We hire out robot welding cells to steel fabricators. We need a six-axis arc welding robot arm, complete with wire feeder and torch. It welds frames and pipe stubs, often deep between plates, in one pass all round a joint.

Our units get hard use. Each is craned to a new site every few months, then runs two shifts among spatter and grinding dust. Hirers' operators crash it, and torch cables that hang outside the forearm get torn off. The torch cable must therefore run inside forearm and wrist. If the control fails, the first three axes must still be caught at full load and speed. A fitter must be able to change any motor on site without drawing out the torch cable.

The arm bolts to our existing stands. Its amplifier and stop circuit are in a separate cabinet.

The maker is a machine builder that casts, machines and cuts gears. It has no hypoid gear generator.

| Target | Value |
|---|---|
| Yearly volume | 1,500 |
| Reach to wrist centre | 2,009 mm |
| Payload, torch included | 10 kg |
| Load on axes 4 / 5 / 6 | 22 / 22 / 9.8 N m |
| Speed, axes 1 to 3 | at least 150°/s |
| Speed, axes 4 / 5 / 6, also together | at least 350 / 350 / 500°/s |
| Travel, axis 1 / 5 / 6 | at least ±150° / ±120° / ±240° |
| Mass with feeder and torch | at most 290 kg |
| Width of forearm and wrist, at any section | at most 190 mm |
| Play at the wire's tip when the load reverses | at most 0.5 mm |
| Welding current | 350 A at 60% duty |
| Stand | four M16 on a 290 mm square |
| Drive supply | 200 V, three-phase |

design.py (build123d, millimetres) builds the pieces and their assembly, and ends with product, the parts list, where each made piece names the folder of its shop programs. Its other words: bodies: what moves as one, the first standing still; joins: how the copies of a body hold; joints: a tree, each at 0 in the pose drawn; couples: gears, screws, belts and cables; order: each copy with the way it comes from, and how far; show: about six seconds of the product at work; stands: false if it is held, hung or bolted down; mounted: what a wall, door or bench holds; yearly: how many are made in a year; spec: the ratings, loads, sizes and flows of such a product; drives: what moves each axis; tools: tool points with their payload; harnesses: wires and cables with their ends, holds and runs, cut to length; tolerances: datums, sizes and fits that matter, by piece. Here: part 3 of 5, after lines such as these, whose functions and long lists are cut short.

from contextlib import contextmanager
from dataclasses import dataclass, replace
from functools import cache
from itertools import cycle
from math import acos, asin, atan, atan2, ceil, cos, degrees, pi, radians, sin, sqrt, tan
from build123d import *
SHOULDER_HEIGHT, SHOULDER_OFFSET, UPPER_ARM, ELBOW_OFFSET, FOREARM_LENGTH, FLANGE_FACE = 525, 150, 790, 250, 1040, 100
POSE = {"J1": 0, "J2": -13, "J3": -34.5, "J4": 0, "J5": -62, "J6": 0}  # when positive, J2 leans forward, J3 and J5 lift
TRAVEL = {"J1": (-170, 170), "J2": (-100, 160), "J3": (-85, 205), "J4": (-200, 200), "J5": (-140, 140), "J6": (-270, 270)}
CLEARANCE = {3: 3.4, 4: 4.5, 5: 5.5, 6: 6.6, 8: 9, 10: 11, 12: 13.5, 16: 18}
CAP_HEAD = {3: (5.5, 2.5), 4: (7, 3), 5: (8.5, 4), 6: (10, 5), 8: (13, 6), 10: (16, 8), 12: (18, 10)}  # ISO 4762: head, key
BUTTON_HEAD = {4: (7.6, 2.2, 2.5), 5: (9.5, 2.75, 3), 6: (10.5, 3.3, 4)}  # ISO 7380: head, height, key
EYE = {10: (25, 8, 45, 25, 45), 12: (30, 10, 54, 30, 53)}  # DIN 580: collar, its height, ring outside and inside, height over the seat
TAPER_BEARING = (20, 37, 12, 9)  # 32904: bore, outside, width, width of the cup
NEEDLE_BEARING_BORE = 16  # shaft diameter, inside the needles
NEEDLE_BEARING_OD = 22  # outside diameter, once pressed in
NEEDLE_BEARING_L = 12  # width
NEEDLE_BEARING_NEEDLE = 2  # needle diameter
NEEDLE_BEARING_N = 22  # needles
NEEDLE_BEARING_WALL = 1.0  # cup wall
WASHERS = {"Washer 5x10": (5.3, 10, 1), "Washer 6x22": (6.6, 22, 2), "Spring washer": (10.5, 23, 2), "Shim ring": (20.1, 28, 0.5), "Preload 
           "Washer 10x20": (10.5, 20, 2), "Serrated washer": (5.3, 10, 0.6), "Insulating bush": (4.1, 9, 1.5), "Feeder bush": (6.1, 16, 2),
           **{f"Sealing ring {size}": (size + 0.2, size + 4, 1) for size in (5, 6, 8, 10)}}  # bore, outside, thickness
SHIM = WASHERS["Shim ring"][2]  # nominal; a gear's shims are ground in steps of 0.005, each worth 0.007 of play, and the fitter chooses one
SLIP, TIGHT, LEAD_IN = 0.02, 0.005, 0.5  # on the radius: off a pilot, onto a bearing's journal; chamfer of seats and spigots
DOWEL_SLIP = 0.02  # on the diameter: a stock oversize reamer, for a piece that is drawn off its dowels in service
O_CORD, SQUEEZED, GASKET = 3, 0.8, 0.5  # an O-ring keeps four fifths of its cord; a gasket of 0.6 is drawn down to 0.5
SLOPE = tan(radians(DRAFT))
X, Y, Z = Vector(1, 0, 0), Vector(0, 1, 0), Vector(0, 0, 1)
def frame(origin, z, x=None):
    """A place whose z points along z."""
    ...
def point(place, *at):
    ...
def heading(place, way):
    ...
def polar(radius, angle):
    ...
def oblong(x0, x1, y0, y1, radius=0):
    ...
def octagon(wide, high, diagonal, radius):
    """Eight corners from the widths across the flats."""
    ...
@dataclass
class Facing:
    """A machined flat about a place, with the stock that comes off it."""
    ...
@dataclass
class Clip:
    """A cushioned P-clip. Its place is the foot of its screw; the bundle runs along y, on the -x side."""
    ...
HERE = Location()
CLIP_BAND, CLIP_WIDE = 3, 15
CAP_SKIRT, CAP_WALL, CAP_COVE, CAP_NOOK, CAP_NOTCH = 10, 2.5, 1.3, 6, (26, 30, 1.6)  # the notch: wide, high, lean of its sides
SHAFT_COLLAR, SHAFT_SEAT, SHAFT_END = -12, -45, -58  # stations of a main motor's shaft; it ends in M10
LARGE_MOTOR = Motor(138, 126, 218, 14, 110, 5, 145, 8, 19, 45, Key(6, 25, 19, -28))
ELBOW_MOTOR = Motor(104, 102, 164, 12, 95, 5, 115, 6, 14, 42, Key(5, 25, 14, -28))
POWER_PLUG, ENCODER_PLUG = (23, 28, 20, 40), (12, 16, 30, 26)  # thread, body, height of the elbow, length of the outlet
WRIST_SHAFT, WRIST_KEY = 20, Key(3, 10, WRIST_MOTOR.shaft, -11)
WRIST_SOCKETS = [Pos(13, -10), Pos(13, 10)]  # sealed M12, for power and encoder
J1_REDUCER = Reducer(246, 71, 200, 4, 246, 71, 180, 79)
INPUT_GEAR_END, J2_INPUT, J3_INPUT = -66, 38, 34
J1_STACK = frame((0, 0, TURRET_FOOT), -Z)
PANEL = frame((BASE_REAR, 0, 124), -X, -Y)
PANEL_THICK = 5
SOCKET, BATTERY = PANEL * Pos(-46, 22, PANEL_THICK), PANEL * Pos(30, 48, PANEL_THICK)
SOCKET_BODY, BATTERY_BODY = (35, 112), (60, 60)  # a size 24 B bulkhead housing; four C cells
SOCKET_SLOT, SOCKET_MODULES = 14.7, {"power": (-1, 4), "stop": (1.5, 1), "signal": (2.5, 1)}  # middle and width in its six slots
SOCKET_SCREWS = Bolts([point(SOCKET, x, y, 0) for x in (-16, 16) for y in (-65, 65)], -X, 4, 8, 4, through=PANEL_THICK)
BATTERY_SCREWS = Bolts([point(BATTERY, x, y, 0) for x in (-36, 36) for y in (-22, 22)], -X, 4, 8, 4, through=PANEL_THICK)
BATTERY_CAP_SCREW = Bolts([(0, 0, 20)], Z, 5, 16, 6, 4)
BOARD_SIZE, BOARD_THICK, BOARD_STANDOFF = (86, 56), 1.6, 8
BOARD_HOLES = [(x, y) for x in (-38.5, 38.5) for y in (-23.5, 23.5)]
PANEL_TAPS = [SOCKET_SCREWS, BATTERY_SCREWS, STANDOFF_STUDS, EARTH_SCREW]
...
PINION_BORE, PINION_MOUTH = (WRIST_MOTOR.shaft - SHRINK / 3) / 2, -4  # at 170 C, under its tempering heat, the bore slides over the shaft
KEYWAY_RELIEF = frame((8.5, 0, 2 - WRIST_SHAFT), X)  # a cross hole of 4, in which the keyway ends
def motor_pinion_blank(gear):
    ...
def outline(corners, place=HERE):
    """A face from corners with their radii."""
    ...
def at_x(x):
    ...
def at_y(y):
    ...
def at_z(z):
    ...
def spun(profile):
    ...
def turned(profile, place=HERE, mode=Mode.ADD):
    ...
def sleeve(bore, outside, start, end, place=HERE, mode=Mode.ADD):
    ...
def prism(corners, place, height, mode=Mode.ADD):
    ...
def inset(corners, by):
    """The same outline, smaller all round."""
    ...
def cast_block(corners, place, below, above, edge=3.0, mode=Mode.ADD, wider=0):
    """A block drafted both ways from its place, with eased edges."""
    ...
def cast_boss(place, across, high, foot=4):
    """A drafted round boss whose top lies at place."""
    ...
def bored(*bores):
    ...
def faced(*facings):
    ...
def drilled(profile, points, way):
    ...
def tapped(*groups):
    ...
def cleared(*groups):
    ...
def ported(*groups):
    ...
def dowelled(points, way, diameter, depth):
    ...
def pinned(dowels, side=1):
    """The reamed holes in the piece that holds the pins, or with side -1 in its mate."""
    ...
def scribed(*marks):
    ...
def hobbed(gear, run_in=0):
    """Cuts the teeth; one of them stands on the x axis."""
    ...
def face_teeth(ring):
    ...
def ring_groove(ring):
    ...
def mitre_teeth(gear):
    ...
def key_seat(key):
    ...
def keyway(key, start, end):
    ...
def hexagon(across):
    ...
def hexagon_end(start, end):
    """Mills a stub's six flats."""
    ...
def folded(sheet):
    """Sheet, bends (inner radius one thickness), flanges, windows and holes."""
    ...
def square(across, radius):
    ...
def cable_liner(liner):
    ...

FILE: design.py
def make_j4_liner():
    return cable_liner(J4_LINER)


def make_centre_gear():
    with BuildPart() as gear:
        turned(CENTRE_GEAR_BLANK)
        cleared(CENTRE_GEAR_SCREWS.within(J1_STACK))
        hobbed(CENTRE_GEAR)
    return gear.part


def make_j1_pinion():
    with BuildPart() as pinion:
        turned(J1_PINION_BLANK)
        keyway(LARGE_MOTOR.key, SHAFT_SEAT, SHAFT_COLLAR)
        hobbed(J1_PINION)
    return pinion.part


def make_connector_plate():
    with BuildPart() as plate:
        folded(CONNECTOR_PLATE)
        tapped(*[bolts.within(PANEL) for bolts in PANEL_TAPS])
    return plate.part


def make_bottom_cover():
    with BuildPart() as cover:
        folded(BOTTOM_COVER)
    return cover.part

def make_harness_tongue():
    with BuildPart() as tongue:
        folded(TONGUE)
        tapped(BASE_CLIP.bolts.within(BASE_TONGUE))
    return tongue.part


def make_cable_tray():
    with BuildPart() as tray:
        folded(TRAY)
        tapped(TOP_CLIP.bolts.within(TURRET_TRAY))
    return tray.part


# ---------------------------------------------------------------- upper arm
def arm_outline(y, hub, low, high, top):
    """The arm seen along J2: two hubs, blended into a slightly tapered shank."""
    edges = [Edge.make_three_point_arc(polar(hub, 165), (0, -hub), polar(hub, 15))]
    crown = Vector(0, UPPER_ARM)
    for side in (1, -1):
        shank = Vector(side * low, ARM_LOW), Vector(side * high, ARM_HIGH)
        rise = (shank[1] - shank[0]).normalized()
        edges += [Edge.make_spline([Vector(*polar(hub, 90 - side * 75)), shank[0]], [Vector(*polar(1, 90 + side * 15)), rise]), Edge.make_line(*shank),
                  Edge.make_spline([shank[1], crown + Vector(*polar(top, 90 - side * 93))], [rise, Vector(*polar(1, 90 - side * 3))])]
    edges.append(Edge.make_three_point_arc(*[crown + Vector(*polar(top, angle)) for angle in (-3, 90, 183)]))
    return at_y(y) * Face(Wire(edges))


@cache
def arm_skin():
    with BuildPart() as skin:
        rows = [arm_outline(*row) for row in ARM_ROWS]
        loft(rows[:4], ruled=True)
        loft(rows[3:])
        turned([(0, -30), (80.4, -30), (79.5, 3), (0, 3)], J3_STACK)
        cast_boss(J2_PIN.place, J2_PIN_COLUMN - 6, J2_PIN.place.position.Y - ARM_INNER, 4)
        for at in COVER_SCREWS.points:
            cast_boss(frame(at, -Y) * at_z(2), 14, ARM_OUTER - COVER_TOP + 2, 3)
        for seat in ARM_CLIP_SEATS:
            cast_block(oblong(-24, 24, -13, 13, 7), seat.place * at_z(-12), 0, 14, 1.5)
        cast_block(HUB_POCKET_PLAN, at_y(ARM_OUTER - 1), HUB_FLOOR - ARM_OUTER + 1, 0, 4, Mode.SUBTRACT)
        cast_boss(at_y(HUB_FLOOR - HUB_RIB_HIGH), 26, HUB_RIB_HIGH, 2)
        for angle in HUB_RIBS:
            cast_block(oblong(6, HUB_LOBES, -5, 5, 3), at_y(HUB_FLOOR + 1) * Rot(0, 0, angle), 0, HUB_RIB_HIGH - 1, 2)
            cast_boss(at_y(HUB_FLOOR - HUB_RIB_HIGH) * Pos(*polar(HUB_LOBES, angle)), 34, HUB_RIB_HIGH, 2)
        cast_block(HUB_PAD, at_y(-186), 0, 28, 2)
        cast_block(HUB_LUG, at_y(ARM_INNER - 16), HUB_LUG_TOP - ARM_INNER + 16, 0, 1)
        cast_block(J3_STOP, at_z(UPPER_ARM) * at_y(ARM_INNER - 4), J3_STOP_TOP - ARM_INNER + 4, 0, 1.5, wider=0.7)
        cast_block(J3_POINTER, at_z(UPPER_ARM) * at_y(J3_STOP_TOP - 1), J3_POINTER_TOP - J3_STOP_TOP + 1, 0, 1)
        cast_boss(frame(SPARE_STOP.points[0], Y), 20, 12, 3)
        turned([(0, -29), (26, -29), (28, -14), (88, -14, 3), (90, 1), (0, 1)], HUB_BORE.place, Mode.SUBTRACT)
    return skin.part


def elbow_grease_room():
    floor = ELBOW_POCKET_FLOOR - ELBOW_PAD
    return J3_STACK * spun([(0, floor), (32, floor), (55, floor + 26), (58, -10), (57, 30), (0, 30)])


@cache
def arm_room():
    start, end = ARM_ROOM
    low, high = ARM_ROWS[3][2] + 2 - ARM_WALL, ARM_ROWS[3][3] - 2 - ARM_WALL
    plan = [(-low, start, 34), (low, start, 34), (high, end, 30), (-high, end, 30)]
    with BuildPart() as room:
        loft([outline(inset(plan, by), at_y(y)) for y, by in ((ARM_INNER - ARM_WALL, 9), (-142, 1), (ARM_PARTING, 0), (-202, 5), (ARM_OUTER + ARM_WALL, 22))], ruled=True)
        turned(HUB_RING_ROOM, ARM_HUB)
        prism(inset(HUB_POCKET_PLAN, -ARM_WALL), at_y(HUB_FLOOR + 12), 80, Mode.SUBTRACT)
        sleeve(0, J2_PIN_COLUMN, ARM_OUTER - ARM_INNER - 6, 0, J2_PIN.place, Mode.SUBTRACT)
        for z in CORE_HOLES:
            turned([(0, -14), (CORE_HOLE / 2 + 0.5, -14), (CORE_HOLE / 2 - 1, 30), (0, 30)], frame((0, ARM_INNER, z), Y))
    return room.part


def make_upper_arm():
    with BuildPart() as arm:
        add(arm_skin())
        add([arm_room(), elbow_grease_room()], mode=Mode.SUBTRACT)
        faced(*COVER_SEATS, *ARM_CLIP_SEATS)
        bored(HUB_BORE, ELBOW_SEAT, J3_BORE, J2_PIN.seat)
        scribed(*ARM_MARKS)
        cleared(J2_CARRIER_BOLTS)
        tapped(J3_CASE_BOLTS, SPARE_STOP, COVER_SCREWS, *[clip.bolts for clip in ARM_CLIPS])
        ported(HUB_PLUG, J3_GREASE_PLUGS)
    return arm.part


def make_cable_cover():
    with BuildPart() as cover:
        folded(CABLE_COVER)
    return cover.part


# ---------------------------------------------------------------- elbow
def barrel_outline(x, half):
    flat = 0.44 * half
    side = [(0, -half - flat * SLOPE), (flat, -half, 30), (half, -flat, 30), (half, flat, 30), (flat, half, 30)]
    return outline(side + [(-u, -v, *radius) for u, v, *radius in side], at_x(x) * Pos(0, ELBOW_OFFSET))


@cache
def casing_skin():
    with BuildPart() as skin:
        cast_block(CASING_WALL, at_y(MOTOR_FACE - 2), 0, MOTOR_FACE - 2 - CASING_RIGHT)
        cast_block(square(104, 10), J3_MOTOR * at_z(-4), 0, 7, 1)
        cast_block(CASING_NECK, at_y(0), 94, 66, 12)
        cast_block(CASING_GEARBOX, at_y(0), 113, 42, 8)
        for rib in CASING_RIBS:
            cast_block(rib, at_y(0), 103, 0, 5)
        cast_block(CASING_PAD, at_y(MOTOR_FACE - 2), 0, MOTOR_FACE + 2 - CASING_RIGHT, 1.5)
        cast_block(BARREL_PAD, at_y(0), 14, 14)
        cast_boss(frame(J4_GREASE_PLUGS[0].points[0], Y) * at_z(5), 24, 4, 3)
        cast_boss(J3_PIN.place, 32, 2, 1)
        for pocket in CASING_POCKETS:
            cast_block(pocket, at_y(CASING_RIGHT - 1), 44, 0, 4, Mode.SUBTRACT)
        loft([barrel_outline(*row) for row in BARREL_ROWS], ruled=True)
    return skin.part


def barrel_room():
    return J4_STACK * spun([(0, -42), (62, -40), (62, 36), (80, 36, 2), (80, J4_REAR + 40), (0, J4_REAR + 43)])


@cache
def casing_room():
    with BuildPart() as room:
        add(barrel_room())
        turned([(0, -20), (46, -20), (45, GEAR_ROOM_ROOF), (0, GEAR_ROOM_ROOF)], J4_SHAFT)
        for way in GREASE_WAYS:
            prism(way, at_z(GEARBOX_FLOOR + 25), 120)
    return room.part


def make_elbow_casing():
    with BuildPart() as casing:
        add(casing_skin())
        add(casing_room(), mode=Mode.SUBTRACT)
        faced(*CASING_FACES, GEARBOX_SEAT, PLATFORM_SEAT, J3_MOTOR_SEAT, CASING_CLIP_SEAT)
        bored(J4_FRONT_BORE, J4_REAR_BORE, J3_MOTOR_BORE, J3_CARRIER_BORE, J4_GEAR_ROOM, J4_PINION_ROOM, FRONT_POCKET, J3_PIN.seat)
        across, depth = J3_GLAND.steps[0]
        sleeve(across - 2 * J3_GLAND_WIDE, across, -depth, 0, J3_GLAND.place, Mode.SUBTRACT)
        cleared(J3_CARRIER_BOLTS)
        scribed(CASING_MARK)
        tapped(PAD_HOLES, J4_OUTER_BOLTS, J3_MOTOR_BOLTS, J4_REAR_SCREWS, J4_PLATE_SCREWS, BRACKET_BOLTS, CASING_CLIP.bolts)
        ported(*J4_GREASE_PLUGS, BARREL_PAD_HOLE)
        dowelled(J4_DOWELS, -Z, DOWEL[0], 7)
    return casing.part


def make_j4_front_cover():
    with BuildPart() as cover:
        turned(J4_FRONT_COVER)
        cleared(J4_OUTER_BOLTS.within(J4_STACK))
        scribed(FRONT_COVER_MARK)
    return cover.part


def make_j4_rear_cover():
    with BuildPart() as cover:
        turned(J4_REAR_COVER)
        cleared(J4_REAR_SCREWS.within(J4_STACK))
        tapped(J4_LINER.screws.moved(J4_LINER_PLACE).within(J4_STACK))
    return cover.part


def make_j4_spindle():
    with BuildPart() as spindle:
        turned(J4_SPINDLE)
        cleared(J4_INNER_BOLTS.within(J4_STACK), J4_TAP_WAYS)
        tapped(J4_GEAR_BOLTS.within(J4_STACK))
    return spindle.part


def make_j4_ring_gear():
    with BuildPart() as ring:
        turned(J4_RING_BLANK)
        cleared(J4_RING_HOLES.within(J4_STACK))
        face_teeth(J4_RING)
    return ring.part


def shim(bore, outside, height, *bolts):
    with BuildPart() as ring:
        sleeve(bore, outside, height, height + SHIM)
        cleared(*bolts)
    return ring.part


def make_j4_shim():
    return shim(*J4_SHIM, J4_RING_HOLES.within(J4_STACK))


def make_j4_pinion():
    with BuildPart() as pinion:
        turned(J4_PINION_BLANK)
        key_seat(J4_KEY)
        hobbed(J4_PINION)
    return pinion.part


def make_j4_wheel():
    with BuildPart() as wheel:
        turned(J4_WHEEL_BLANK)
        keyway(J4_KEY, 0, J4_WHEEL.end)
        hobbed(J4_WHEEL)
    return wheel.part


def motor_pinion(gear):
    with BuildPart() as pinion:
        turned(motor_pinion_blank(gear))
        sleeve(0, 4, -6, 0, KEYWAY_RELIEF, Mode.SUBTRACT)
        keyway(WRIST_KEY, KEYWAY_RELIEF.position.Z, PINION_MOUTH)
        hobbed(gear, 0.5)
    return pinion.part


def make_j4_motor_pinion():
    return motor_pinion(J4_MOTOR_PINION)


def make_j4_motor_plate():
    with BuildPart() as plate:
        prism(J4_PLATE_PLAN, HERE, -J4_PLATE)
        bored(*J4_PLATE_BORES)
        cleared(J4_PLATE_SCREWS.within(J4_SHAFT))
        tapped(*[bolts.within(J4_SHAFT) for bolts in (J4_MOTOR_BOLTS, GUARD_SCREWS, ELBOW_CLIP.bolts)])
        for at in J4_DOWELS:
            sleeve(0, DOWEL[0] + DOWEL_SLIP, -J4_PLATE, 0, J4_SHAFT.inverse() * Pos(at), Mode.SUBTRACT)
    return plate.part


def make_j4_gasket():
    with BuildPart() as gasket:
        folded(J4_GASKET)
    return gasket.part


def make_motor_guard():
    with BuildPart() as guard:
        folded(GUARD)
    return guard.part


def make_feeder_bracket():
    with BuildPart() as bracket:
        folded(FEEDER_BRACKET)
    return bracket.part


def make_feeder_insulator():
    with BuildPart() as pad:
        folded(FEEDER_PAD)
    return pad.part


# ---------------------------------------------------------------- forearm
@cache
def root_skin():
    with BuildPart() as skin:
        loft([outline(octagon(across, across, across, 14), at_z(x - ROOT_START)) for x, across in ROOT_ROWS], ruled=True)
    return skin.part


def root_room():
    length = ROOT_END - ROOT_START
    return spun([(0, -3), (39.5, -3), (36, length - 30), (30, length - 22), (29, length + 3), (0, length + 3)])


def make_forearm_root():
    with BuildPart() as root:
        add(root_skin())
        add(root_room(), mode=Mode.SUBTRACT)
        prism(square(160, 0), HERE, ROOT_END - ROOT_START, Mode.INTERSECT)
        bored(ROOT_REAR_BORE, ROOT_FRONT_BORE)
        cleared(ROOT_BOLTS.within(ROOT_PLACE))
        scribed(ROOT_MARK)
        tapped(J4_INNER_BOLTS.within(at_z(ELBOW_OFFSET) * ROOT_PLACE))
    return root.part


def forearm_outline(x, left, right, half, left_cut, right_cut):
    small = min(12, right_cut)
    upper = [(left - half * SLOPE / 2, half - left_cut, 12), (left - left_cut, half, 12), (right + right_cut, half, small), (right + half * SLOPE, half - right_cut, small)]
    return outline([(left, 0), *upper, (right, 0), *[(u, -v, radius) for u, v, radius in upper[::-1]]], at_x(x))


@cache
def forearm_bay():
    """What is cut from the forearm's left side to lay the conduit open."""
    plan = oblong(FOREARM_MOUTH, FOREARM_END + 40, BEAM_INNER, 80, 3)
    with BuildPart() as bay:
        loft([outline(inset(plan, -abs(z) * SLOPE), at_z(z)) for z in (-60, 0, 60)], ruled=True)
    return bay.part


@cache
def forearm_skin():
    with BuildPart() as skin:
        loft([forearm_outline(*row) for row in FOREARM_ROWS], ruled=True)
        start, proud = MOUTH_BAND
        _, left, _, half, cut, _ = FOREARM_ROWS[2]
        loft([forearm_outline(x, left + proud - by, BEAM_INNER, half + proud - by, cut, 4) for x, by in ((start, 4), (start + 1, 0), (FOREARM_MOUTH + 3, 0))], ruled=True)
        add(forearm_bay(), mode=Mode.SUBTRACT)
    return skin.part


@cache
def forearm_room():
    with BuildPart() as room:
        loft([forearm_outline(*row) for row in FOREARM_ROOM], ruled=True)
        prism(oblong(SIDE_WINDOW, BULKHEAD, -ROOM_HEIGHT, ROOM_HEIGHT, 1.5), at_y(BEAM_OUTER + 12), 44)
        prism(oblong(PARTITION_START, FOREARM_END, BEAM_INNER - PARTITION, BEAM_INNER + 1, 3), at_z(-60), 120, Mode.SUBTRACT)
        flare = [(FOREARM_MOUTH + 2, ROOM_HEIGHT + 3.5), (FOREARM_MOUTH - 50, ROOM_HEIGHT - 1)]  # eases the conduit's way out
        prism([(x, -z) for x, z in flare[::-1]] + flare, at_y(16), 14 - BEAM_INNER)
        for place in DRIVES.values():
            prism(oblong(CASE_FOOT - 2, CASE_FOOT + 8, -36, -4, 1), place * at_y(62), 124, Mode.SUBTRACT)
    return room.part


def drive_seat(place):
    foot = point(place, CASE_FOOT, 0, -20)
    return Facing(frame((foot.X, foot.Y, 0), -Y), 52, 2 * ROOM_HEIGHT - 1, 3)


def make_forearm():
    with BuildPart() as forearm:
        add(forearm_skin())
        add(forearm_room(), mode=Mode.SUBTRACT)
        faced(SIDE_SEAT, HATCH_WINDOW, CABLE_GUARD_SEAT, *FOREARM_FACES, *map(drive_seat, DRIVES.values()))
        bored(FOREARM_REAR_BORE, *BULKHEAD_BORES)
        cleared(SADDLE_SCREWS)
        ported(BLANKING_SCREWS)
        tapped(ROOT_BOLTS, SIDE_SCREWS, HATCH_SCREWS, CABLE_GUARD_SCREWS, HEAD_BOLTS.moved(HEAD), *map(DRIVE_BOLTS.moved, DRIVES.values()))
        for dowels in (HEAD_DOWELS.moved(HEAD), *map(DRIVE_DOWELS.moved, DRIVES.values())):
            pinned(dowels)
    return forearm.part


def make_guide_ring():
    with BuildPart() as ring:
        turned(GUIDE_RING)
    return ring.part


@cache
def side_cover_skin():
    with BuildPart() as skin:
        loft([outline(oblong(rear, front, -half, half, 6), at_z(z)) for z, rear, front, half in SIDE_COVER_ROWS], ruled=True)
    return skin.part


@cache
def side_cover_room():
    with BuildPart() as room:
        loft([outline(oblong(rear, front, -half, half, 3), at_z(z)) for z, rear, front, half in SIDE_COVER_ROOM], ruled=True)
    return room.part

def make_side_cover():
    with BuildPart() as cover:
        add(side_cover_skin())
        add(side_cover_room(), mode=Mode.SUBTRACT)
        split(bisect_by=Plane.XY)
        cleared(SIDE_SCREWS.within(SIDE_COVER_PLACE))
    return cover.part


def make_forearm_hatch():
    with BuildPart() as hatch:
        folded(HATCH)
    return hatch.part


def make_cable_guard():
    with BuildPart() as guard:
        folded(CABLE_GUARD)
    return guard.part


def make_wrist_gear_case():
    with BuildPart() as case:
        prism(CASE_PLAN, HERE, CASE_END)
        faced(CASE_SHOULDER)
        bored(*CASE_BORES)
        cleared(DRIVE_BOLTS)
        tapped(DRIVE_MOTOR_BOLTS, LID_SCREWS, CASE_PLUG)
        pinned(LID_DOWEL)
        pinned(CASE_DOWEL_HOLES, -1)
    return case.part


def make_wrist_gear_lid():
    with BuildPart() as lid:
        prism(CASE_PLAN, at_z(LID_END), CASE_END - LID_END)
        turned([(0, CASE_END), (WHEEL_ROOM / 2 - SLIP, CASE_END), (WHEEL_ROOM / 2 - SLIP, CASE_END + 2, LEAD_IN), (0, CASE_END + 2)])
        bored(*LID_BORES)
        sleeve(0, LID_DOWEL.across, LID_END - CASE_END, 0, Pos(LID_DOWEL.points[0]), Mode.SUBTRACT)
        cleared(LID_SCREWS)
    return lid.part


def make_wrist_motor_pinion():
    return motor_pinion(WRIST_MOTOR_PINION)


def make_wrist_wheel():
    with BuildPart() as wheel:
        turned(WRIST_WHEEL_BLANK)
        hexagon_end(STUB_END, LID_END)
        hobbed(WRIST_WHEEL)
    return wheel.part


def make_j6_drive_shaft():
    length = J6_SHAFT[1] - J6_SHAFT[0]
    with BuildPart() as shaft:
        prism(hexagon(HEXAGON), HERE, length)
        turned([(0, 0), (SHAFT_POINT[0], 0), SHAFT_POINT[1:], (SHAFT_POINT[1], length - SHAFT_POINT[2]), (SHAFT_POINT[0], length), (0, length)], mode=Mode.INTERSECT)
    return shaft.part


# ---------------------------------------------------------------- wrist
@cache
def gearbox_skin():
    rim, end = HEAD_RADIUS + 0.5, NECK + 5
    with BuildPart() as skin:
        cast_block([(-rim, -rim, HEAD_RADIUS), (14, -rim, 58), (66, -46, 70), (end, -48, 3), (end, 48, 3), (66, 46, 70), (14, rim, 58), (-rim, rim, HEAD_RADIUS)],
                   at_z(HEAD_PARTING), HEAD_PARTING - HEAD_INNER, HEAD_FACE + 2 - HEAD_PARTING, 2)
        cast_block(oblong(44, end - 0.5, -38, 38, 6), at_z(HEAD_PARTING), 0, HEAD_OUTER + 1 - HEAD_PARTING, 3)
        cast_block(oblong(NECK - 15, end + 0.5, -HALF_HEIGHT, HALF_HEIGHT, 4), at_z(HEAD_PARTING), HEAD_PARTING + BEAM_INNER - 1, -BEAM_OUTER - HEAD_PARTING, 2)
    return skin.part


def gearbox_room():
    return spun([(0, HEAD_INNER - 20), (32, HEAD_INNER - 20), (33, J5_BEARING[2] + 2.5), (44, J5_BEARING[2] + 2.5), (45.5, HEAD_PARTING), (44, HEAD_OUTER + 20), (0, HEAD_OUTER + 20)])


def make_wrist_gearbox():
    with BuildPart() as gearbox:
        add(gearbox_skin())
        add(gearbox_room(), mode=Mode.SUBTRACT)
        faced(NECK_SEAT, NECK_BOLT_SEAT, *NECK_POCKETS)
        bored(HEAD_SEAT, HEAD_BORE, *PINION_BORES)
        cleared(HEAD_BOLTS)
        pinned(HEAD_DOWELS, -1)
        tapped(J5_OUTER_BOLTS, HEAD_COVER_SCREWS)
        scribed(J5_MARKS[0])
    return gearbox.part


def make_gearbox_cover():
    with BuildPart() as cover:
        turned(HEAD_COVER)
        cleared(HEAD_COVER_SCREWS)
        tapped(HEAD_PLUGS)
    return cover.part


def make_gearbox_gasket():
    with BuildPart() as gasket:
        sleeve(97, 2 * HEAD_RADIUS - 1, HEAD_FACE, HEAD_FACE + 1.2 * GASKET)  # free thickness
        cleared(HEAD_COVER_SCREWS)
    return gasket.part


def make_wrist_pinion():
    with BuildPart() as pinion:
        turned(WRIST_PINION_BLANK)
        hexagon_end(*PINION_TAIL[1:])
        hobbed(WRIST_PINION)
    return pinion.part


def make_j5_ring_gear():
    with BuildPart() as ring:
        turned(J5_RING_BLANK)
        cleared(J5_INNER_BOLTS)
        ring_groove(J5_RING)
        face_teeth(J5_RING)
    return ring.part


def make_j5_shim():
    return shim(*J5_SHIM, J5_INNER_BOLTS)


def make_j6_ring_gear():
    with BuildPart() as ring:
        turned(J6_RING_BLANK)
        cleared(J6_RING_BOLTS.within(J6_RING_PLACE))
        ring_groove(J6_RING)
        face_teeth(J6_RING)
    return ring.part


def make_j6_shim():
    return shim(*J6_SHIM, J6_RING_BOLTS)


def make_j5_hub():
    with BuildPart() as hub:
        turned(J5_HUB)
        tapped(J5_INNER_BOLTS, HOUSING_SCREWS)
        scribed(J5_MARKS[1])
    return hub.part


def make_cross_shaft():
    with BuildPart() as shaft:
        turned(CROSS_SHAFT)
        key_seat(MITRE_KEY)
        tapped(CROSS_SCREW, J6_RING_BOLTS)
    return shaft.part


def make_mitre_pinion():
    with BuildPart() as gear:
        turned(MITRE_PINION_BLANK)
        keyway(MITRE_KEY, MITRE_FRONT, CONE_BACKS[0])
        mitre_teeth(MITRE)
    return gear.part


def make_mitre_ring_gear():
    with BuildPart() as gear:
        turned(MITRE_RING_BLANK)
        cleared(MITRE_SCREWS)
        mitre_teeth(MITRE)
    return gear.part


def make_mitre_shim():
    return shim(*MITRE_SHIM)


def faceted(profile, flats):
    """A round body with eight flats. The two that stand on the parting, y = 0, have a ridge for draft."""
    corners, ridge = octagon(flats, flats, flats, 10), flats / 2 + 0.25 * flats * SLOPE
    with BuildPart() as body:
        turned(profile)
        prism([(ridge, 0), *corners[1:5], (-ridge, 0), *corners[5:], corners[0]], HERE, FLANGE_FACE, Mode.INTERSECT)
    return body.part


@cache
def housing_skin():
    with BuildPart() as skin:
        add([faceted(HOUSING_DOME, HOUSING_FLATS), BARREL * Rot(0, 0, 90) * faceted(HOUSING_BARREL, BARREL_FLATS)])
    return skin.part


def make_wrist_housing():
    with BuildPart() as housing:
        add(housing_skin())
        faced(*HOUSING_SEATS, CONDUIT_WAY)
        bored(*HOUSING_BORES)
        cleared(HOUSING_SCREWS)
        tapped(J6_HOUSING_SCREWS.moved(BARREL))
        ported(HOUSING_PLUG)
    return housing.part


def make_seal_sleeve():
    with BuildPart() as ring:
        turned(SEAL_SLEEVE)
    return ring.part


def make_wear_ring():
    with BuildPart() as ring:
        turned(WEAR_RING)
    return ring.part


def make_j6_clamp_ring():
    with BuildPart() as ring:
        turned(J6_CLAMP_RING)
        points, across, depth = SPANNER_HOLES
        drilled([(0, 0), (across / 2, 0), (across / 2, -depth), (0, -depth - 0.3 * across)], points, -Z)
    return ring.part


def make_j6_bearing_housing():
    with BuildPart() as housing:
        turned(J6_HOUSING)
        cleared(J6_HOUSING_SCREWS)
        scribed(J6_MARKS[0])
    return housing.part


def make_hollow_flange():
    with BuildPart() as flange:
        turned(HOLLOW_FLANGE)
        tapped(MITRE_SCREWS, TOOL_SCREWS)
        scribed(J6_MARKS[1])
        dowelled([(*TOOL_DOWEL[:2], FLANGE_FACE)], Z, 4, 5)
    return flange.part


def make_torch_insulator():
    with BuildPart() as insulator:
        turned(INSULATOR)
        cleared(BUSH_HOLES)
        sleeve(0, 4, 0, 12, Pos(TOOL_DOWEL), Mode.SUBTRACT)
    return insulator.part


def make_torch_mount():
    with BuildPart() as mount:
        turned(TORCH_MOUNT)
        cleared(BUSH_HOLES)
        dowelled([(*TOOL_DOWEL[:2], 103)], -Z, 4, MOUNT_DOWEL_DEPTH)
        pinned(TORCH_DOWEL)
        for place in TORCH_SET_SCREWS:
            sleeve(0, 6, -14, 3, place, Mode.SUBTRACT)
    return mount.part


# ---------------------------------------------------------------- encoder caps
def cap_cove(motor):
    """The blend at the raised box's foot, as far as the skirt's top reaches."""
    levels = [(-1, CAP_COVE), (0, CAP_COVE), (0.3 * CAP_COVE, 0.3 * CAP_COVE), (1.2 * CAP_COVE, -0.1 * CAP_COVE)]
    with BuildPart() as cove:
        loft([outline(inset(motor.cap_plan, CAP_SKIRT * SLOPE - out), at_z(CAP_SKIRT + up)) for up, out in levels], ruled=True)
        cast_block(octagon(motor.flats - 9, motor.flats - 9, motor.diagonal - 9, 4.5), at_z(CAP_SKIRT - 0.5), 0, 3, 2.2, Mode.INTERSECT)
    return cove.part


def nook_back(face):
    """The plan of a nook's wall inside the cap. It runs with a radius into the box's inner face, which lies at x = face."""
    half = CAP_NOOK + CAP_WALL
    side = [(-half, -half, min(half - 0.5, face + half - CAP_COVE - 0.3)), (face, -half, CAP_COVE), (face, -half - 5), (22, -half - 5)]
    return side + [(x, -y, *radius) for x, y, *radius in reversed(side)]


def cap_body(motor, wall=0.0):
    """The cap's outside, or with wall its room: an octagonal skirt under a raised box."""
    flats = motor.flats - 2 - 2 * wall
    with BuildPart() as body:
        cast_block(octagon(flats, flats, motor.diagonal - 2 - 2 * wall, 8 - wall), HERE, 0, CAP_SKIRT - wall, 3 - 0.6 * wall)
        cast_block(inset(motor.cap_plan, wall), HERE, 0, motor.cap - 1 - wall, 4 - 0.8 * wall)
        if not wall:
            cast_block(inset(motor.cap_plan, 11), at_z(motor.cap - 2), 0, 2, 0.6)  # label panel
            add(cap_cove(motor))
        for x, y, angle, within in motor.cap_nooks:
            plan = nook_back(within - wall - motor.cap * SLOPE + 0.1) if wall else oblong(-CAP_NOOK, 22, -CAP_NOOK, CAP_NOOK, 5.5)
            cast_block(plan, Pos(x, y, motor.cap + 1) * Rot(0, 0, angle), motor.cap + 1 - CAP_SKIRT + wall, 0, 0.5 + wall / 2, Mode.SUBTRACT)
    return body.part


def cap_posts(motor):
    post = spun([(0, 0), (3.8, 0), (4.2, CAP_SKIRT - 1), (0, CAP_SKIRT - 1)])
    return [Pos(x, y) * post for x, y, _ in motor.cap_screws.points]


def cap_holes(motor):
    hole = spun([(0, 0), (2.2, 0), (2.45, CAP_SKIRT), (0, CAP_SKIRT)])
    return [Pos(x, y) * hole for x, y, _ in motor.cap_screws.points]


def cap_notch(motor):
    half, high, lean = CAP_NOTCH[0] / 2, *CAP_NOTCH[1:]
    return Solid.extrude(outline([(-half - lean, 0), (half + lean, 0), (half, high, 1), (-half, high, 1)], at_x(motor.flats / 2 - 8)), X * 10)


def encoder_cap(motor):
    with BuildPart() as cap:
        add(cap_body(motor))
        add([cap_body(motor, CAP_WALL), cap_notch(motor)], mode=Mode.SUBTRACT)
        add(cap_posts(motor))
        add(cap_holes(motor), mode=Mode.SUBTRACT)
    return cap.part


def make_large_encoder_cap():
    return encoder_cap(LARGE_MOTOR)


def make_elbow_encoder_cap():
    return encoder_cap(ELBOW_MOTOR)


# ---------------------------------------------------------------- bought: motors and reducers
def power_socket(motor):
    return frame((motor.flats / 2 + 16, 0, motor.length - 30), X)


def encoder_socket(motor):
    return frame((motor.flats / 2 + 8, 0, motor.length + CAP_NOTCH[1] / 2), X)


def make_motor_frame(motor):
    room, length = 0.8 * motor.diagonal, motor.length
    with BuildPart() as body:
        prism(octagon(motor.flats, motor.flats, motor.circle + 2.2 * motor.screw, 2), HERE, motor.flange)
        prism(octagon(motor.flats - 2, motor.flats - 2, motor.diagonal - 2, 3), HERE, length)
        prism(octagon(motor.flats, motor.flats, motor.diagonal, 3), at_z(0.7 * length), 0.3 * length)  # brake housing
        turned([(0, -motor.pilot_length), (motor.pilot / 2 - SLIP, -motor.pilot_length, 0.3), (motor.pilot / 2 - SLIP, 0), (0, 0)])
        cleared(motor.bolts(HERE, 0))
        if motor.key:
            prism(motor.cap_plan, at_z(length), -54)  # terminal box
            prism(square(32, 4), power_socket(motor) * at_z(-17), 7)
            sleeve(0, 23, -10, 0, power_socket(motor))
            tapped(motor.cap_screws)
        sleeve(0, room, 0.1 * length, 0.92 * length, mode=Mode.SUBTRACT)
        sleeve(0, motor.shaft + 5.06, -motor.pilot_length, length, mode=Mode.SUBTRACT)
    return body.part


def make_motor_winding(motor):
    with BuildPart() as winding:
        sleeve(0.48 * motor.diagonal, 0.8 * motor.diagonal, 0.12 * motor.length, 0.68 * motor.length)
    return winding.part


def make_motor_brake(motor):
    with BuildPart() as brake:
        sleeve(motor.shaft + 7, 0.8 * motor.diagonal, 0.72 * motor.length, 0.92 * motor.length)
        sleeve(0, 0.62 * motor.diagonal, 0.75 * motor.length - 0.05, 0.78 * motor.length + 0.05, mode=Mode.SUBTRACT)
    return brake.part


def make_motor_rotor(motor):
    with BuildPart() as rotor:
        sleeve(0, motor.shaft + 5, SHAFT_COLLAR if motor.key else -3, motor.length + 8)
        sleeve(0, 0.48 * motor.diagonal - 1.2, 0.16 * motor.length, 0.64 * motor.length)  # magnets
        sleeve(0, 0.6 * motor.diagonal, 0.75 * motor.length, 0.78 * motor.length)  # brake disc
        if motor.key:
            turned([(0, SHAFT_END), (5, SHAFT_END, 0.8), (5, SHAFT_SEAT + 0.5), (motor.shaft / 2, SHAFT_SEAT + 0.5, 0.5), (motor.shaft / 2, 0), (0, 0)])
            key_seat(motor.key)
        else:
            turned([(0, -WRIST_SHAFT), (motor.shaft / 2, -WRIST_SHAFT, 0.5), (motor.shaft / 2, 0), (0, 0)])
            key_seat(WRIST_KEY)
    return rotor.part


def make_motor_encoder(motor):
    rear = at_z(motor.length)
    with BuildPart() as encoder:
        if motor.key:
            sleeve(0, 0.46 * motor.flats, 0, motor.cap - 10, rear)
            prism(oblong(0, motor.flats / 2, 0.4 - CAP_NOTCH[0] / 2, CAP_NOTCH[0] / 2 - 0.4), rear, CAP_NOTCH[1] - 0.4)
            sleeve(0, 12, -9, 0, encoder_socket(motor))
        else:
            prism(octagon(motor.flats, motor.flats, motor.diagonal, 3), rear, motor.cap - 2)
            for socket in WRIST_SOCKETS:
                sleeve(0, 15, 0, motor.cap, rear * socket)
        sleeve(0, motor.shaft + 5.06, 0, 8.1, rear, Mode.SUBTRACT)
    return encoder.part


def main_bearing_levels(reducer):
    return 4 - (reducer.pilot_length if reducer is not J1_REDUCER else -14), reducer.nose_end - 19


def make_reducer_case(reducer, bolts):
    bore = reducer.carrier / 2 + 0.05
    with BuildPart() as case:
        turned([(bore, -reducer.pilot_length), (reducer.pilot / 2 - SLIP, -reducer.pilot_length, 0.3), (reducer.pilot / 2 - SLIP, 0), (reducer.across / 2, 0, 0.5), (reducer.across / 2, reducer.flange, 0.5), (bore, reducer.flange)])
        sleeve(2 * bore, reducer.nose - 2, 0, reducer.nose_end)
        sleeve(0, reducer.carrier + 12, reducer.nose_end - 7, reducer.nose_end, mode=Mode.SUBTRACT)
        cleared(bolts)
    return case.part


def make_reducer_bearing(reducer):
    with BuildPart() as bearing:
        sleeve(reducer.carrier - 11.9, reducer.carrier + 0.1, 0.03, 9.97)
    return bearing.part


def make_reducer_carrier(reducer, bolts, input_gear=0):
    with BuildPart() as carrier:
        start = -reducer.pilot_length if input_gear else 0
        turned([(0, start), (reducer.carrier / 2 - SLIP, start), (reducer.carrier / 2 - SLIP, reducer.output, 0.5), (0, reducer.output)])
        for level in main_bearing_levels(reducer):
            sleeve(reducer.carrier - 12, reducer.carrier + 1, level, level + 10, mode=Mode.SUBTRACT)
        if input_gear:
            sleeve(0, input_gear + 1, start, reducer.output, mode=Mode.SUBTRACT)
        else:
            sleeve(0, 60, 0, reducer.output, mode=Mode.SUBTRACT)
            sleeve(0, 90.06, 0, 20.05, mode=Mode.SUBTRACT)
        tapped(*bolts)
    return carrier.part


def make_reducer_sun():
    with BuildPart() as sun:
        turned([(32, SUN_TOP), (SUN_FLANGE - SLIP, SUN_TOP, 0.5), (SUN_FLANGE - SLIP, SUN_TOP + 10), (45, SUN_TOP + 10), (45, 20), (32, 20)])
        tapped(CENTRE_GEAR_SCREWS.within(J1_STACK))
    return sun.part


def make_input_gear(motor, across):
    with BuildPart() as gear:
        turned([(13.5, INPUT_GEAR_END), (across / 2, INPUT_GEAR_END, 1), (across / 2, SHAFT_COLLAR), (motor.shaft / 2, SHAFT_COLLAR, 0.5), (motor.shaft / 2, SHAFT_SEAT), (13.5, SHAFT_SEAT)])
        keyway(motor.key, SHAFT_SEAT, SHAFT_COLLAR)
    return gear.part


# ---------------------------------------------------------------- bought: bearings, seals and fasteners
def make_bearing_ring(bore, outside, wide, outer, bolts=None):
    """One ring; the rolling elements are a ridge on the inner one."""
    pitch, ridge, middle = (bore + outside) / 4, min(wide / 4, (outside - bore) / 10), wide / 2
    gap = min((outside - bore) / 16, 1)
    with BuildPart() as ring:
        if outer:
            turned([(pitch + gap, 0), (outside / 2, 0, 0.4), (outside / 2, wide, 0.4), (pitch + gap, wide), (pitch + gap, middle + ridge), (pitch + gap + ridge, middle), (pitch + gap, middle - ridge)])
        else:
            reach = ridge + 2 * gap - 0.03
            turned([(bore / 2, 0, 0.4), (pitch - gap, 0), (pitch - gap, middle - reach), (pitch - gap + reach, middle), (pitch - gap, middle + reach), (pitch - gap, wide), (bore / 2, wide, 0.4)])
        if bolts:
            cleared(bolts)
    return ring.part


def make_ball_bearing_ring(bore, outside, wide, outer):
    """One ring of a sealed bearing; balls and seals go with the outer one."""
    race, middle = 0.32 * (outside - bore), wide / 2
    with BuildPart() as ring:
        if outer:
            sleeve(outside - race, outside, 0, wide)
            sleeve(bore + race + 0.1, outside, 0.3, wide - 0.3)
            sleeve(bore + race - 1.2 + 2 * SLIP, outside, middle - 1 + SLIP, middle + 1 - SLIP)
        else:
            sleeve(bore, bore + race, 0, wide)
            sleeve(bore + race - 1.2, outside, middle - 1, middle + 1, mode=Mode.SUBTRACT)
    return ring.part


def make_taper_bearing_ring(outer):
    """The cup's back lies on z = 0; the rollers go with the cone."""
    bore, outside, wide, cup = TAPER_BEARING
    small, large = outside / 2 - 3, outside / 2 - 1.2
    with BuildPart() as ring:
        if outer:
            turned([(small, 0), (outside / 2, 0, 0.4), (outside / 2, cup), (large, cup)])
        else:
            turned([(bore / 2, 0, 0.4), (bore / 2 + 2.5, 0), (small + 0.2 - TIGHT, 1), (large - TIGHT, cup), (bore / 2 + 4.5, wide - 1.5), (bore / 2 + 4.5, wide), (bore / 2, wide, 0.4)])
    return ring.part


def make_coupling_half(side):
    """The cap (side 1) or the body (-1); the shafts lie along x."""
    across, long = COUPLING
    with BuildPart() as half:
        turned([(0, -long / 2), (across / 2, -long / 2, 0.5), (across / 2, long / 2, 0.5), (0, long / 2)], at_x(0))
        prism(hexagon(HEXAGON), at_x(-long / 2), long, Mode.SUBTRACT)
        prism(square(across + 2, 0), at_z(side * COUPLING_GAP / 2), side * across, Mode.INTERSECT)
        (cleared if side > 0 else tapped)(COUPLING_SCREWS)
    return half.part


def make_needle_bearing_cup():
    with BuildPart() as cup:
        Cylinder(NEEDLE_BEARING_OD / 2, NEEDLE_BEARING_L)
        fillet(cup.edges().filter_by(GeomType.CIRCLE), 0.8 * NEEDLE_BEARING_WALL)  # drawn and rolled over
        Cylinder(NEEDLE_BEARING_OD / 2 - NEEDLE_BEARING_WALL, NEEDLE_BEARING_L - 2 * NEEDLE_BEARING_WALL, mode=Mode.SUBTRACT)
        Cylinder(NEEDLE_BEARING_BORE / 2 + 0.2 * NEEDLE_BEARING_NEEDLE, NEEDLE_BEARING_L, mode=Mode.SUBTRACT)  # the lips keep the cage in
    return Pos(0, 0, NEEDLE_BEARING_L / 2) * cup.part

def make_needle_bearing_needles():
    middle, room = (NEEDLE_BEARING_BORE + NEEDLE_BEARING_NEEDLE) / 2, NEEDLE_BEARING_L - 2 * NEEDLE_BEARING_WALL
    with BuildPart() as needles:
        Cylinder(middle + 0.25 * NEEDLE_BEARING_NEEDLE, room - 0.2)  # the cage
        Cylinder(middle - 0.2 * NEEDLE_BEARING_NEEDLE, room, mode=Mode.SUBTRACT)
        with PolarLocations(middle, NEEDLE_BEARING_N):
            Cylinder(NEEDLE_BEARING_NEEDLE / 2 - 0.01, room - 0.4 * NEEDLE_BEARING_NEEDLE - 0.6)
    return Pos(0, 0, NEEDLE_BEARING_L / 2) * needles.part


def make_crossed_roller_ring(sizes, outer, bolts=None):
    bore, outside, start, end = sizes
    return make_bearing_ring(bore, outside, end - start, outer, bolts and bolts.within(at_z(start)))


def make_lip_seal(shaft, outside, wide):
    """The air side lies on z = 0; the lip is drawn free, a little under the shaft's size."""
    room = (outside - shaft) / 2
    section = [(0.25, 0), (0.92, 0), (1, 0.1), (1, 0.9), (0.92, 1), (0.75, 1), (0.75, 0.28), (0.3, 0.28), (0.38, 0.9), (0.2, 0.95), (-0.5 / room, 0.8), (-0.5 / room, 0.62), (0.18, 0.28)]
    with BuildPart() as seal:
        turned([(shaft / 2 + across * room, along * wide) for across, along in section])
    return seal.part


def make_o_ring(bore, cord):
    with BuildPart() as ring:
        Torus((bore + cord) / 2, cord / 2)
    return ring.part


def make_screw(size, length):
    head, key = CAP_HEAD[size]
    with BuildPart() as screw:
        turned([(0, -length), (size / 2, -length, 0.4), (size / 2, 0), (head / 2, 0), (head / 2, size, size / 10), (0, size)])
        prism(hexagon(key), at_z(size), -0.55 * size, Mode.SUBTRACT)
    return screw.part


def make_button_screw(size, length):
    head, high, key = BUTTON_HEAD[size]
    with BuildPart() as screw:
        turned([(0, -length), (size / 2, -length, 0.4), (size / 2, 0), (head / 2, 0), (head / 2, 0.15 * high), (0.38 * head, 0.7 * high), (0.21 * head, high), (0, high)])
        prism(hexagon(key), at_z(high), -0.6 * high, Mode.SUBTRACT)
    return screw.part


def make_set_screw(size, length):
    with BuildPart() as screw:
        turned([(0, -length), (size / 2, -length, 0.5), (size / 2, 0), (0, 0)])
        prism(hexagon(size / 2), HERE, -size / 2, Mode.SUBTRACT)
    return screw.part


def make_nut():
    with BuildPart() as nut:
        prism(hexagon(16), HERE, 8.4)
        sleeve(0, 10, 0, 8.4, mode=Mode.SUBTRACT)
    return nut.part


def make_washer(bore, outside, thick):
    with BuildPart() as washer:
        sleeve(bore, outside, 0, thick)
    return washer.part


def make_insulating_bush(holes):
    bore, collar, thick = WASHERS[holes.washer]
    with BuildPart() as bush:
        sleeve(bore, collar, 0, thick)
        sleeve(bore, CLEARANCE[holes.size] - 0.2, -8, 0)
    return bush.part


def make_dowel(diameter, length):
    with BuildPart() as pin:
        turned([(0, 0), (diameter / 2, 0, 0.4), (diameter / 2, length, 0.4), (0, length)])
    return pin.part


def make_key(key):
    with BuildPart() as bar:
        with BuildSketch():
            SlotOverall(key.length, key.wide)
        extrude(amount=key.wide)
    return bar.part


def make_standoff():
    with BuildPart() as post:
        prism(hexagon(5.5), HERE, BOARD_STANDOFF)
        sleeve(0, 3, -PANEL_THICK, 0)
        sleeve(0, 3, 2, BOARD_STANDOFF, mode=Mode.SUBTRACT)
    return post.part


def eye_bolt(eye):
    collar, collar_high, outside, inside, high = EYE[eye.size]
    with BuildPart() as bolt:
        with Locations(frame((0, 0, high - outside / 2), Y)):
            Torus((outside + inside) / 4, (outside - inside) / 4)
        split(bisect_by=Plane.XY.offset(1))
        turned([(0, -eye.length), (eye.size / 2, -eye.length, 0.6), (eye.size / 2, 0), (collar / 2, 0), (collar / 2, collar_high / 2), (3, collar_high), (0, collar_high)])
    return bolt.part


def make_eye_bolt():
    return eye_bolt(FRONT_EYE)


def make_rear_eye_bolt():
    return eye_bolt(REAR_EYES[0])


def make_buffer():
    nose, deep = BUFFER_NOSE
    with BuildPart() as buffer:
        turned([(nose / 2, 0), (BUFFER_ACROSS / 2, 0, 1), (BUFFER_ACROSS / 2, BUFFER_HIGH, 3), (0, BUFFER_HIGH), (0, deep), (nose / 2, deep)], at_z(J2_PIN.out))
        cleared(BUFFER_SCREW)
    return buffer.part


def make_clip(bundle):
    middle = Clip(HERE, bundle).middle
    with BuildPart() as clip:
        sleeve(bundle, bundle + 2 * CLIP_BAND - 0.2, -CLIP_WIDE / 2, CLIP_WIDE / 2, frame(middle, Y))
        prism(oblong(middle.X, 7, -CLIP_WIDE / 2, CLIP_WIDE / 2, 3), HERE, 2)
        sleeve(0, CLEARANCE[5], 0, 2, mode=Mode.SUBTRACT)
    return clip.part


def make_saddle(bundle):
    with BuildPart() as saddle:
        prism(square(CLIP_WIDE - 1, 2), HERE, SADDLE_HIGH[bundle] - bundle / 2 - 0.5)
        sleeve(bundle, bundle + 2 * CLIP_BAND, -CLIP_WIDE / 2, CLIP_WIDE / 2, frame((0, 0, SADDLE_HIGH[bundle]), X))
        tapped(SADDLE_THREAD)
    return saddle.part


# ---------------------------------------------------------------- electrics, feeder and torch
def plug_outlet(plug):
    return frame((plug[3], 0, plug[2]), X)


def make_plug(plug):
    size, body, high, reach = plug
    with BuildPart() as angled:
        turned([(size / 2, -8), (body / 2 + 1, -8, 0.5), (body / 2 + 1, 5, 0.5), (body / 2 - 1, 5), (body / 2 - 1, high + body / 2, body / 5), (0, high + body / 2), (0, 0), (size / 2, 0)])
        turned([(0, -reach), (0.4 * body, -reach), (0.4 * body, -12), (0.47 * body, -12), (0.47 * body, 0, 2), (0, 0)], plug_outlet(plug))
    return angled.part


def make_feeder_plug():
    size, body, length = FEEDER_PLUG
    with BuildPart() as plug:
        turned([(size / 2, -8), (body / 2, -8, 0.5), (body / 2, 8, 0.5), (body / 2 - 2, 8), (body / 2 - 2, length - 14), (body / 2 - 1, length - 14), (body / 2 - 1, length, 3), (0, length), (0, 0), (size / 2, 0)])
    return plug.part


def make_power_pin():
    """The hose pack's strands are crimped into its rear; wire, gas and the sensor's pair pass through it."""
    size, _, deep, length = POWER_PIN
    with BuildPart() as pin:
        turned([(0, -deep), (size / 2, -deep, 1), (size / 2, 0), (13, 0), (13, length, 0.5), (0, length)])
        prism(hexagon(27), HERE, 10)
    return pin.part


def make_encoder_board():
    with BuildPart() as board:
        with BuildSketch():
            Rectangle(*BOARD_SIZE)
            with Locations(*BOARD_HOLES):
                Circle(CLEARANCE[3] / 2, mode=Mode.SUBTRACT)
        extrude(amount=BOARD_THICK)
    return board.part


def make_robot_socket():
    wide, high = SOCKET_BODY
    with BuildPart() as socket:
        prism(oblong(-21.5, 21.5, -70, 70, 4), HERE, 4)
        prism(oblong(-21, 21, -59, 59, 4), HERE, 28)
        prism(oblong(-wide / 2, wide / 2, -high / 2, high / 2, 2), HERE, -10)
        prism(oblong(-wide / 2, wide / 2, -high / 2, high / 2, 2), at_z(12), 16, Mode.SUBTRACT)
        for middle, slots in SOCKET_MODULES.values():
            prism(inset(oblong(-17, 17, -slots * SOCKET_SLOT / 2, slots * SOCKET_SLOT / 2, 2), 0.3), Pos(0, middle * SOCKET_SLOT), 24)
        cleared(SOCKET_SCREWS.within(SOCKET))
    return socket.part


def make_battery_case():
    with BuildPart() as case:
        prism(oblong(-41, 41, -32, 32, 5), HERE, 4)
        prism(square(BATTERY_BODY[0], 6), at_z(-36), 56)
        for x, y, _ in square(28, 0):
            sleeve(0, 26.6, -30, 20, Pos(x, y), Mode.SUBTRACT)
        cleared(BATTERY_SCREWS.within(BATTERY))
        tapped(BATTERY_CAP_SCREW)
    return case.part


def make_battery_cap():
    with BuildPart() as cap:
        prism(square(BATTERY_BODY[0], 6), at_z(20), 5)
        sleeve(0, 16, 25, 30)
        cleared(BATTERY_CAP_SCREW)
    return cap.part


def make_cell():
    with BuildPart() as cell:
        turned([(0, 0), (13.1, 0, 0.5), (13.1, 48.5, 0.5), (3.5, 48.5), (3.5, 50), (0, 50)])
    return cell.part


def make_inlet(thread):
    with BuildPart() as inlet:
        turned([(0, -14), (thread / 2, -14, 0.5), (thread / 2, 0), (thread / 2 + 3, 0), (thread / 2 + 3, 4), (thread / 2, 4), (thread / 2, 18, 1), (thread / 4, 18), (thread / 4, 4), (0, 4)])
    return inlet.part


def make_inlet_nut(thread):
    with BuildPart() as nut:
        prism(hexagon(thread + 4), at_z(-PANEL_THICK), -4)
        sleeve(0, thread, -10, 0, mode=Mode.SUBTRACT)
    return nut.part


def make_feeder_drive():
    rear, front = FEEDER_ENDS
    with BuildPart() as drive:
        cast_block(oblong(rear + 12, -10, -40, 60, 8), HERE, 0, 176, 4)
        prism(oblong(54, 66, 60, 168, 2), at_x(rear + 2), front - rear - 4)  # bulkhead
        prism(oblong(54, 132, 30, 68, 3), at_x(rear + 2), front - rear - 14)  # gearmotor and gas valve
        prism(oblong(-18, 22, 170, 190, 4), at_x(-128), 104)  # pressure arm
        turned([(0, 170), (6, 170), (6, 196), (12, 198), (14, 226, 3), (0, 226)], Pos(-134, 6))  # tension knob
        turned([(0, -20), (19, -20), (19, 0, 2), (0, 0)], FEEDER_OUTLET)  # torch connector
        sleeve(0, POWER_PIN[0], -POWER_PIN[2] - 1, 0, FEEDER_OUTLET, Mode.SUBTRACT)
        for at, across in FEEDER_PORTS.values():
            sleeve(0, across, -PORT_HIGH, 2, Pos(at))
        for x, z, _ in oblong(-110, -60, 91, 131):
            sleeve(0, 38, 0, 24, frame((x, 66, z), Y))  # feed rolls
        for at in HOOD_SCREWS.points:
            sleeve(0, 10, -75, 0, frame(at, Y))
        tapped(FEEDER_SCREWS.within(FEEDER), HOOD_SCREWS)
    return drive.part


def feeder_window_place():
    (y0, z0, _), (y1, z1, _) = FEEDER_HOOD[4:6]
    return frame((FEEDER_ENDS[0], (y0 + y1) / 2, (z0 + z1) / 2), Vector(0, z1 - z0, y0 - y1).normalized())


def make_feeder_hood():
    rear, front = FEEDER_ENDS
    with BuildPart() as hood:
        prism(FEEDER_HOOD, at_x(rear), front - rear)
        prism(inset([(60, 68), (139, 68), *FEEDER_HOOD[4:6], (60, 170)], HOOD_WALL), at_x(rear + HOOD_WALL), front - rear - 2 * HOOD_WALL, Mode.SUBTRACT)
        prism(inset(FEEDER_WINDOW, -2), feeder_window_place(), 3)  # the frame that holds the window
        prism(FEEDER_WINDOW, feeder_window_place(), 2, Mode.SUBTRACT)
        prism(inset(FEEDER_WINDOW, 1.5), feeder_window_place() * at_z(-3), 7, Mode.SUBTRACT)
        cleared(HOOD_SCREWS)
    return hood.part


def make_feeder_window():
    with BuildPart() as window:
        prism(FEEDER_WINDOW, feeder_window_place(), 2)
        for x in range(16, 160, 22):
            prism(oblong(x, x + 4, -32, 32, 1), feeder_window_place(), 4)
    return window.part


def make_torch_body():
    with BuildPart() as body:
        turned([(0, TORCH_REAR), (25 - SLIP, TORCH_REAR, 1), (25 - SLIP, 128), (24, 128), (24, 136), (25 - SLIP, 136), (25 - SLIP, MOUNT_END), (37.5, MOUNT_END), (37.5, 190), (36.5, 191), (37, 192),
                (37, 203), (36.2, 204), (37, 205), (37, 215, 1.5), (24, 215), (24, 240), (32, 240, 1), (32, 256, 2), (0, 256)])
        faced(TORCH_SLOT)
        sleeve(0, POWER_PIN[0], TORCH_REAR, TORCH_REAR + POWER_PIN[2] + 1, mode=Mode.SUBTRACT)
    return body.part


def make_torch_ring():
    with BuildPart() as ring:
        turned([(24, 215), (33.5, 215), (33, 240, 1), (24, 240)])
    return ring.part


def make_torch_neck():
    with BuildPart() as neck:
        with BuildLine() as path:
            Line((0, 0, NECK_START - 2), (0, 0, NECK_BEND))
            TangentArc((0, 0, NECK_BEND), NOZZLE.position, tangent=Z)
            Line(NOZZLE.position, point(NOZZLE, 0, 0, NOZZLE_START + 30))
        with BuildSketch(Plane.XY.offset(NECK_START - 2)):
            Circle(9)
            Circle(3, mode=Mode.SUBTRACT)
        sweep(path=path.line)
        turned([(3, 256), (21.5, 256), (21.5, 270), (20, 272), (19.5, 282), (18.5, 283), (19.4, 284), (18.5, 302), (17.5, 303), (18.4, 304), (18, 312), (15, 314), (15, NECK_START, 2), (3, NECK_START)])
    return neck.part


def make_torch_nozzle():
    with BuildPart() as nozzle:
        turned([(9, NOZZLE_START), (12, NOZZLE_START, 1), (12, 40), (11.3, 41), (12, 42), (12, 54), (11.3, 55), (12, 56), (12, NOZZLE_END - 16), (9.5, NOZZLE_END), (8, NOZZLE_END), (9, NOZZLE_END - 16)])
    return nozzle.part


def make_contact_tip():
    with BuildPart() as tip:
        turned([(0, NOZZLE_START + 30), (6, NOZZLE_START + 30), (6, 60), (4, 62), (4, NOZZLE_END - 1, 2), (0.6, NOZZLE_END - 1), (0.6, NOZZLE_END + STICK_OUT), (0, NOZZLE_END + STICK_OUT)])
    return tip.part


# ---------------------------------------------------------------- the links as they stand
BASE = Rot(0, 0, 180)
TURRET = BASE * Rot(0, 0, POSE["J1"])
ARM = TURRET * Pos(SHOULDER_OFFSET, 0, SHOULDER_HEIGHT) * Rot(0, POSE["J2"], 0)
ELBOW = ARM * at_z(UPPER_ARM) * Rot(0, -POSE["J3"], 0)
FOREARM = ELBOW * at_z(ELBOW_OFFSET) * Rot(POSE["J4"], 0, 0)
WRIST = FOREARM * Pos(FOREARM_LENGTH, 0, 0) * Rot(0, -POSE["J5"], 0)
FLANGE = WRIST * J6_STACK * Rot(0, 0, POSE["J6"])
OVER = Rot(180, 0, 0)
FEEDER_INLETS = {name: ELBOW * FEEDER * Pos(at) * at_z(-PORT_HIGH) * OVER for name, (at, _) in FEEDER_PORTS.items()}
TORCH_ENDS = {"feeder": ("Feeder drive-1", ELBOW * FEEDER * FEEDER_OUTLET), "torch": ("Torch body-1", FLANGE * at_z(TORCH_REAR) * OVER)}

PLACES, ORDER, JOINS, JOINTS, COUPLES, DRIVEN, SCREWS, HOLDS, PLUGS = {}, [], [], [], [], {}, {}, {}, {}
BODIES = {"base": []}
BENCHES = [ORDER]


def listed(vector):
    return [round(value, 6) for value in vector]


def copy_of(piece, place, body):
    PLACES.setdefault(piece, []).append(place)
    name = f"{piece}-{len(PLACES[piece])}"
    BODIES.setdefault(body, []).append(name)
    return name


def step(copies, way=None, travel=0):
    """The next step of assembly: what goes in, and where it comes from."""
    BENCHES[-1].append({"put": copies, **({"from": listed(way), "travel": travel} if travel else {})})
    return copies


def fit(piece, place, body, travel=0, into=None, way=Z):
    """One copy, which comes along its own z (from below, if travel is negative), and may be pressed into another."""
    name = copy_of(piece, place, body)
    step([name], heading(place, way if travel > 0 else -way), abs(travel))
    if into:
        JOINS.append([name, into, "press"])
    return name


def screw_in(bolts, link, body, beyond=2):
    piece = f"{'Screw' if bolts.standard == 'ISO4762' else 'Button screw'} M{bolts.size}x{bolts.length}"
    SCREWS[piece] = {"bought": f"{bolts.standard} M{bolts.size}x{bolts.length}", "finish": "blackened steel"}

    def put(name, level):
        return step([copy_of(name, link * frame(Vector(at) + bolts.way * level, bolts.way), body) for at in bolts.points], heading(link, bolts.way), bolts.length + bolts.sink + beyond)

    if bolts.washer:
        put(bolts.washer, bolts.grip)
    return put(piece, bolts.head)


def pin_in(dowels, link, body, into):
    for at in dowels.points:
        fit(f"Dowel {dowels.across}x{dowels.length}", link * frame(at, dowels.way) * at_z(-dowels.depth), body, dowels.depth + 2, into)


def liner_in(piece, liner, place, body):
    fit(piece, place, body, -liner.length - 5)
    screw_in(liner.screws, place, body)


@contextmanager
def bench(name, place, travel, way=Z):
    """What is built aside, and then comes in as one."""
    BENCHES.append([])
    yield
    steps = BENCHES.pop()
    BENCHES[-1].append({"group": name, "steps": steps})
    step([f"@{name}"], heading(place, way if travel > 0 else -way), abs(travel))


def hinge(name, on, moves, place, axis=Z):
    limits = {"range": [end - POSE[name] for end in TRAVEL[name]]} if name in TRAVEL else {}
    JOINTS.append({"name": name, "type": "hinge", "on": on, "moves": moves, "at": listed(place.position), "axis": listed(heading(place, axis)), **limits})


def geared(name, on, place, drive, ratio, between, **how):
    """A shaft that follows another."""
    hinge(name, on, name, place)
    COUPLES.append({"follows": name, "drive": drive, "ratio": ratio, "between": between, **how})


def in_mesh(wheel_place, wheel, place, pinion):
    """A pinion's place, turned until its teeth lie in the wheel's spaces, and its turns a turn of the wheel."""
    there, back = point(wheel_place.inverse(), place.position), point(place.inverse(), wheel_place.position)
    sense = round(heading(wheel_place, Z).dot(heading(place, Z)))
    pitches = degrees(atan2(there.Y, there.X)) * wheel.teeth / 360 % 1
    return place * Rot(0, 0, degrees(atan2(back.Y, back.X)) + (sense * pitches + 0.5) * 360 / pinion.teeth), -sense * wheel.teeth / pinion.teeth


def bearing(kind, place, bodies, travel, shaft=None, inner=None, seat=None):
    rings = step([copy_of(f"{kind} outer ring", place, bodies[0]), copy_of(f"{kind} inner ring", inner or place, bodies[1])], heading(place, Z if travel > 0 else -Z), abs(travel))
    JOINS.extend([ring, mate, "press"] for ring, mate in zip(rings, (seat, shaft)) if mate)


def o_ring_at(place, across, cord, body, travel):
    fit(f"O-ring {across - 2 * cord:g}x{cord:g}", place, body, travel)


def o_ring(bore, link, body, seat=0, cord=O_CORD):
    """A ring on the floor of one of a bore's steps."""
    across, depth, *_ = bore.steps[seat]
    o_ring_at(link * bore.place * at_z(SQUEEZED * cord / 2 - depth), across, cord, body, depth + 10)


def spigot_ring(groove, place, body, travel):
    across, _, cord, height = groove
    o_ring_at(place * at_z(height), across, cord, body, travel)


def clip_on(hold, clip, link, body):
    # Clips and saddles open, and are shut round the laid harness; here they are drawn shut and come before it
    place = link * clip.place
    HOLDS[hold] = {"by": fit(f"Clip {clip.bundle}", place, body, 12), "at": listed(point(place, clip.middle)), "along": listed(heading(place, Y))}
    return screw_in(clip.bolts, link, body)[0]


def plug_in(axis, body, outlets):
    """A main motor's two angled plugs, with the ways in which their cables leave."""
    place, motor = DRIVEN[axis]["place"], DRIVEN[axis]["motor"]
    for piece, plug, socket, outlet in zip(("Power plug", "Encoder plug"), (POWER_PLUG, ENCODER_PLUG), (power_socket(motor), encoder_socket(motor)), outlets):
        seat = place * socket * Rot(0, 0, outlet)
        PLUGS.setdefault(axis, []).append((fit(piece, seat, body, 12), seat, plug))


def servo(axis, kind, motor, place, spin, body):
    fixed = [copy_of(f"{kind} motor {part}", place, body) for part in ("frame", "winding", "brake", "encoder")]
    rotor = copy_of(f"{kind} motor rotor", spin, f"{axis} rotor")
    step([*fixed, rotor])
    DRIVEN[axis] = {"by": [fixed[0], rotor], "encoder": fixed[3], "place": place, "motor": motor}
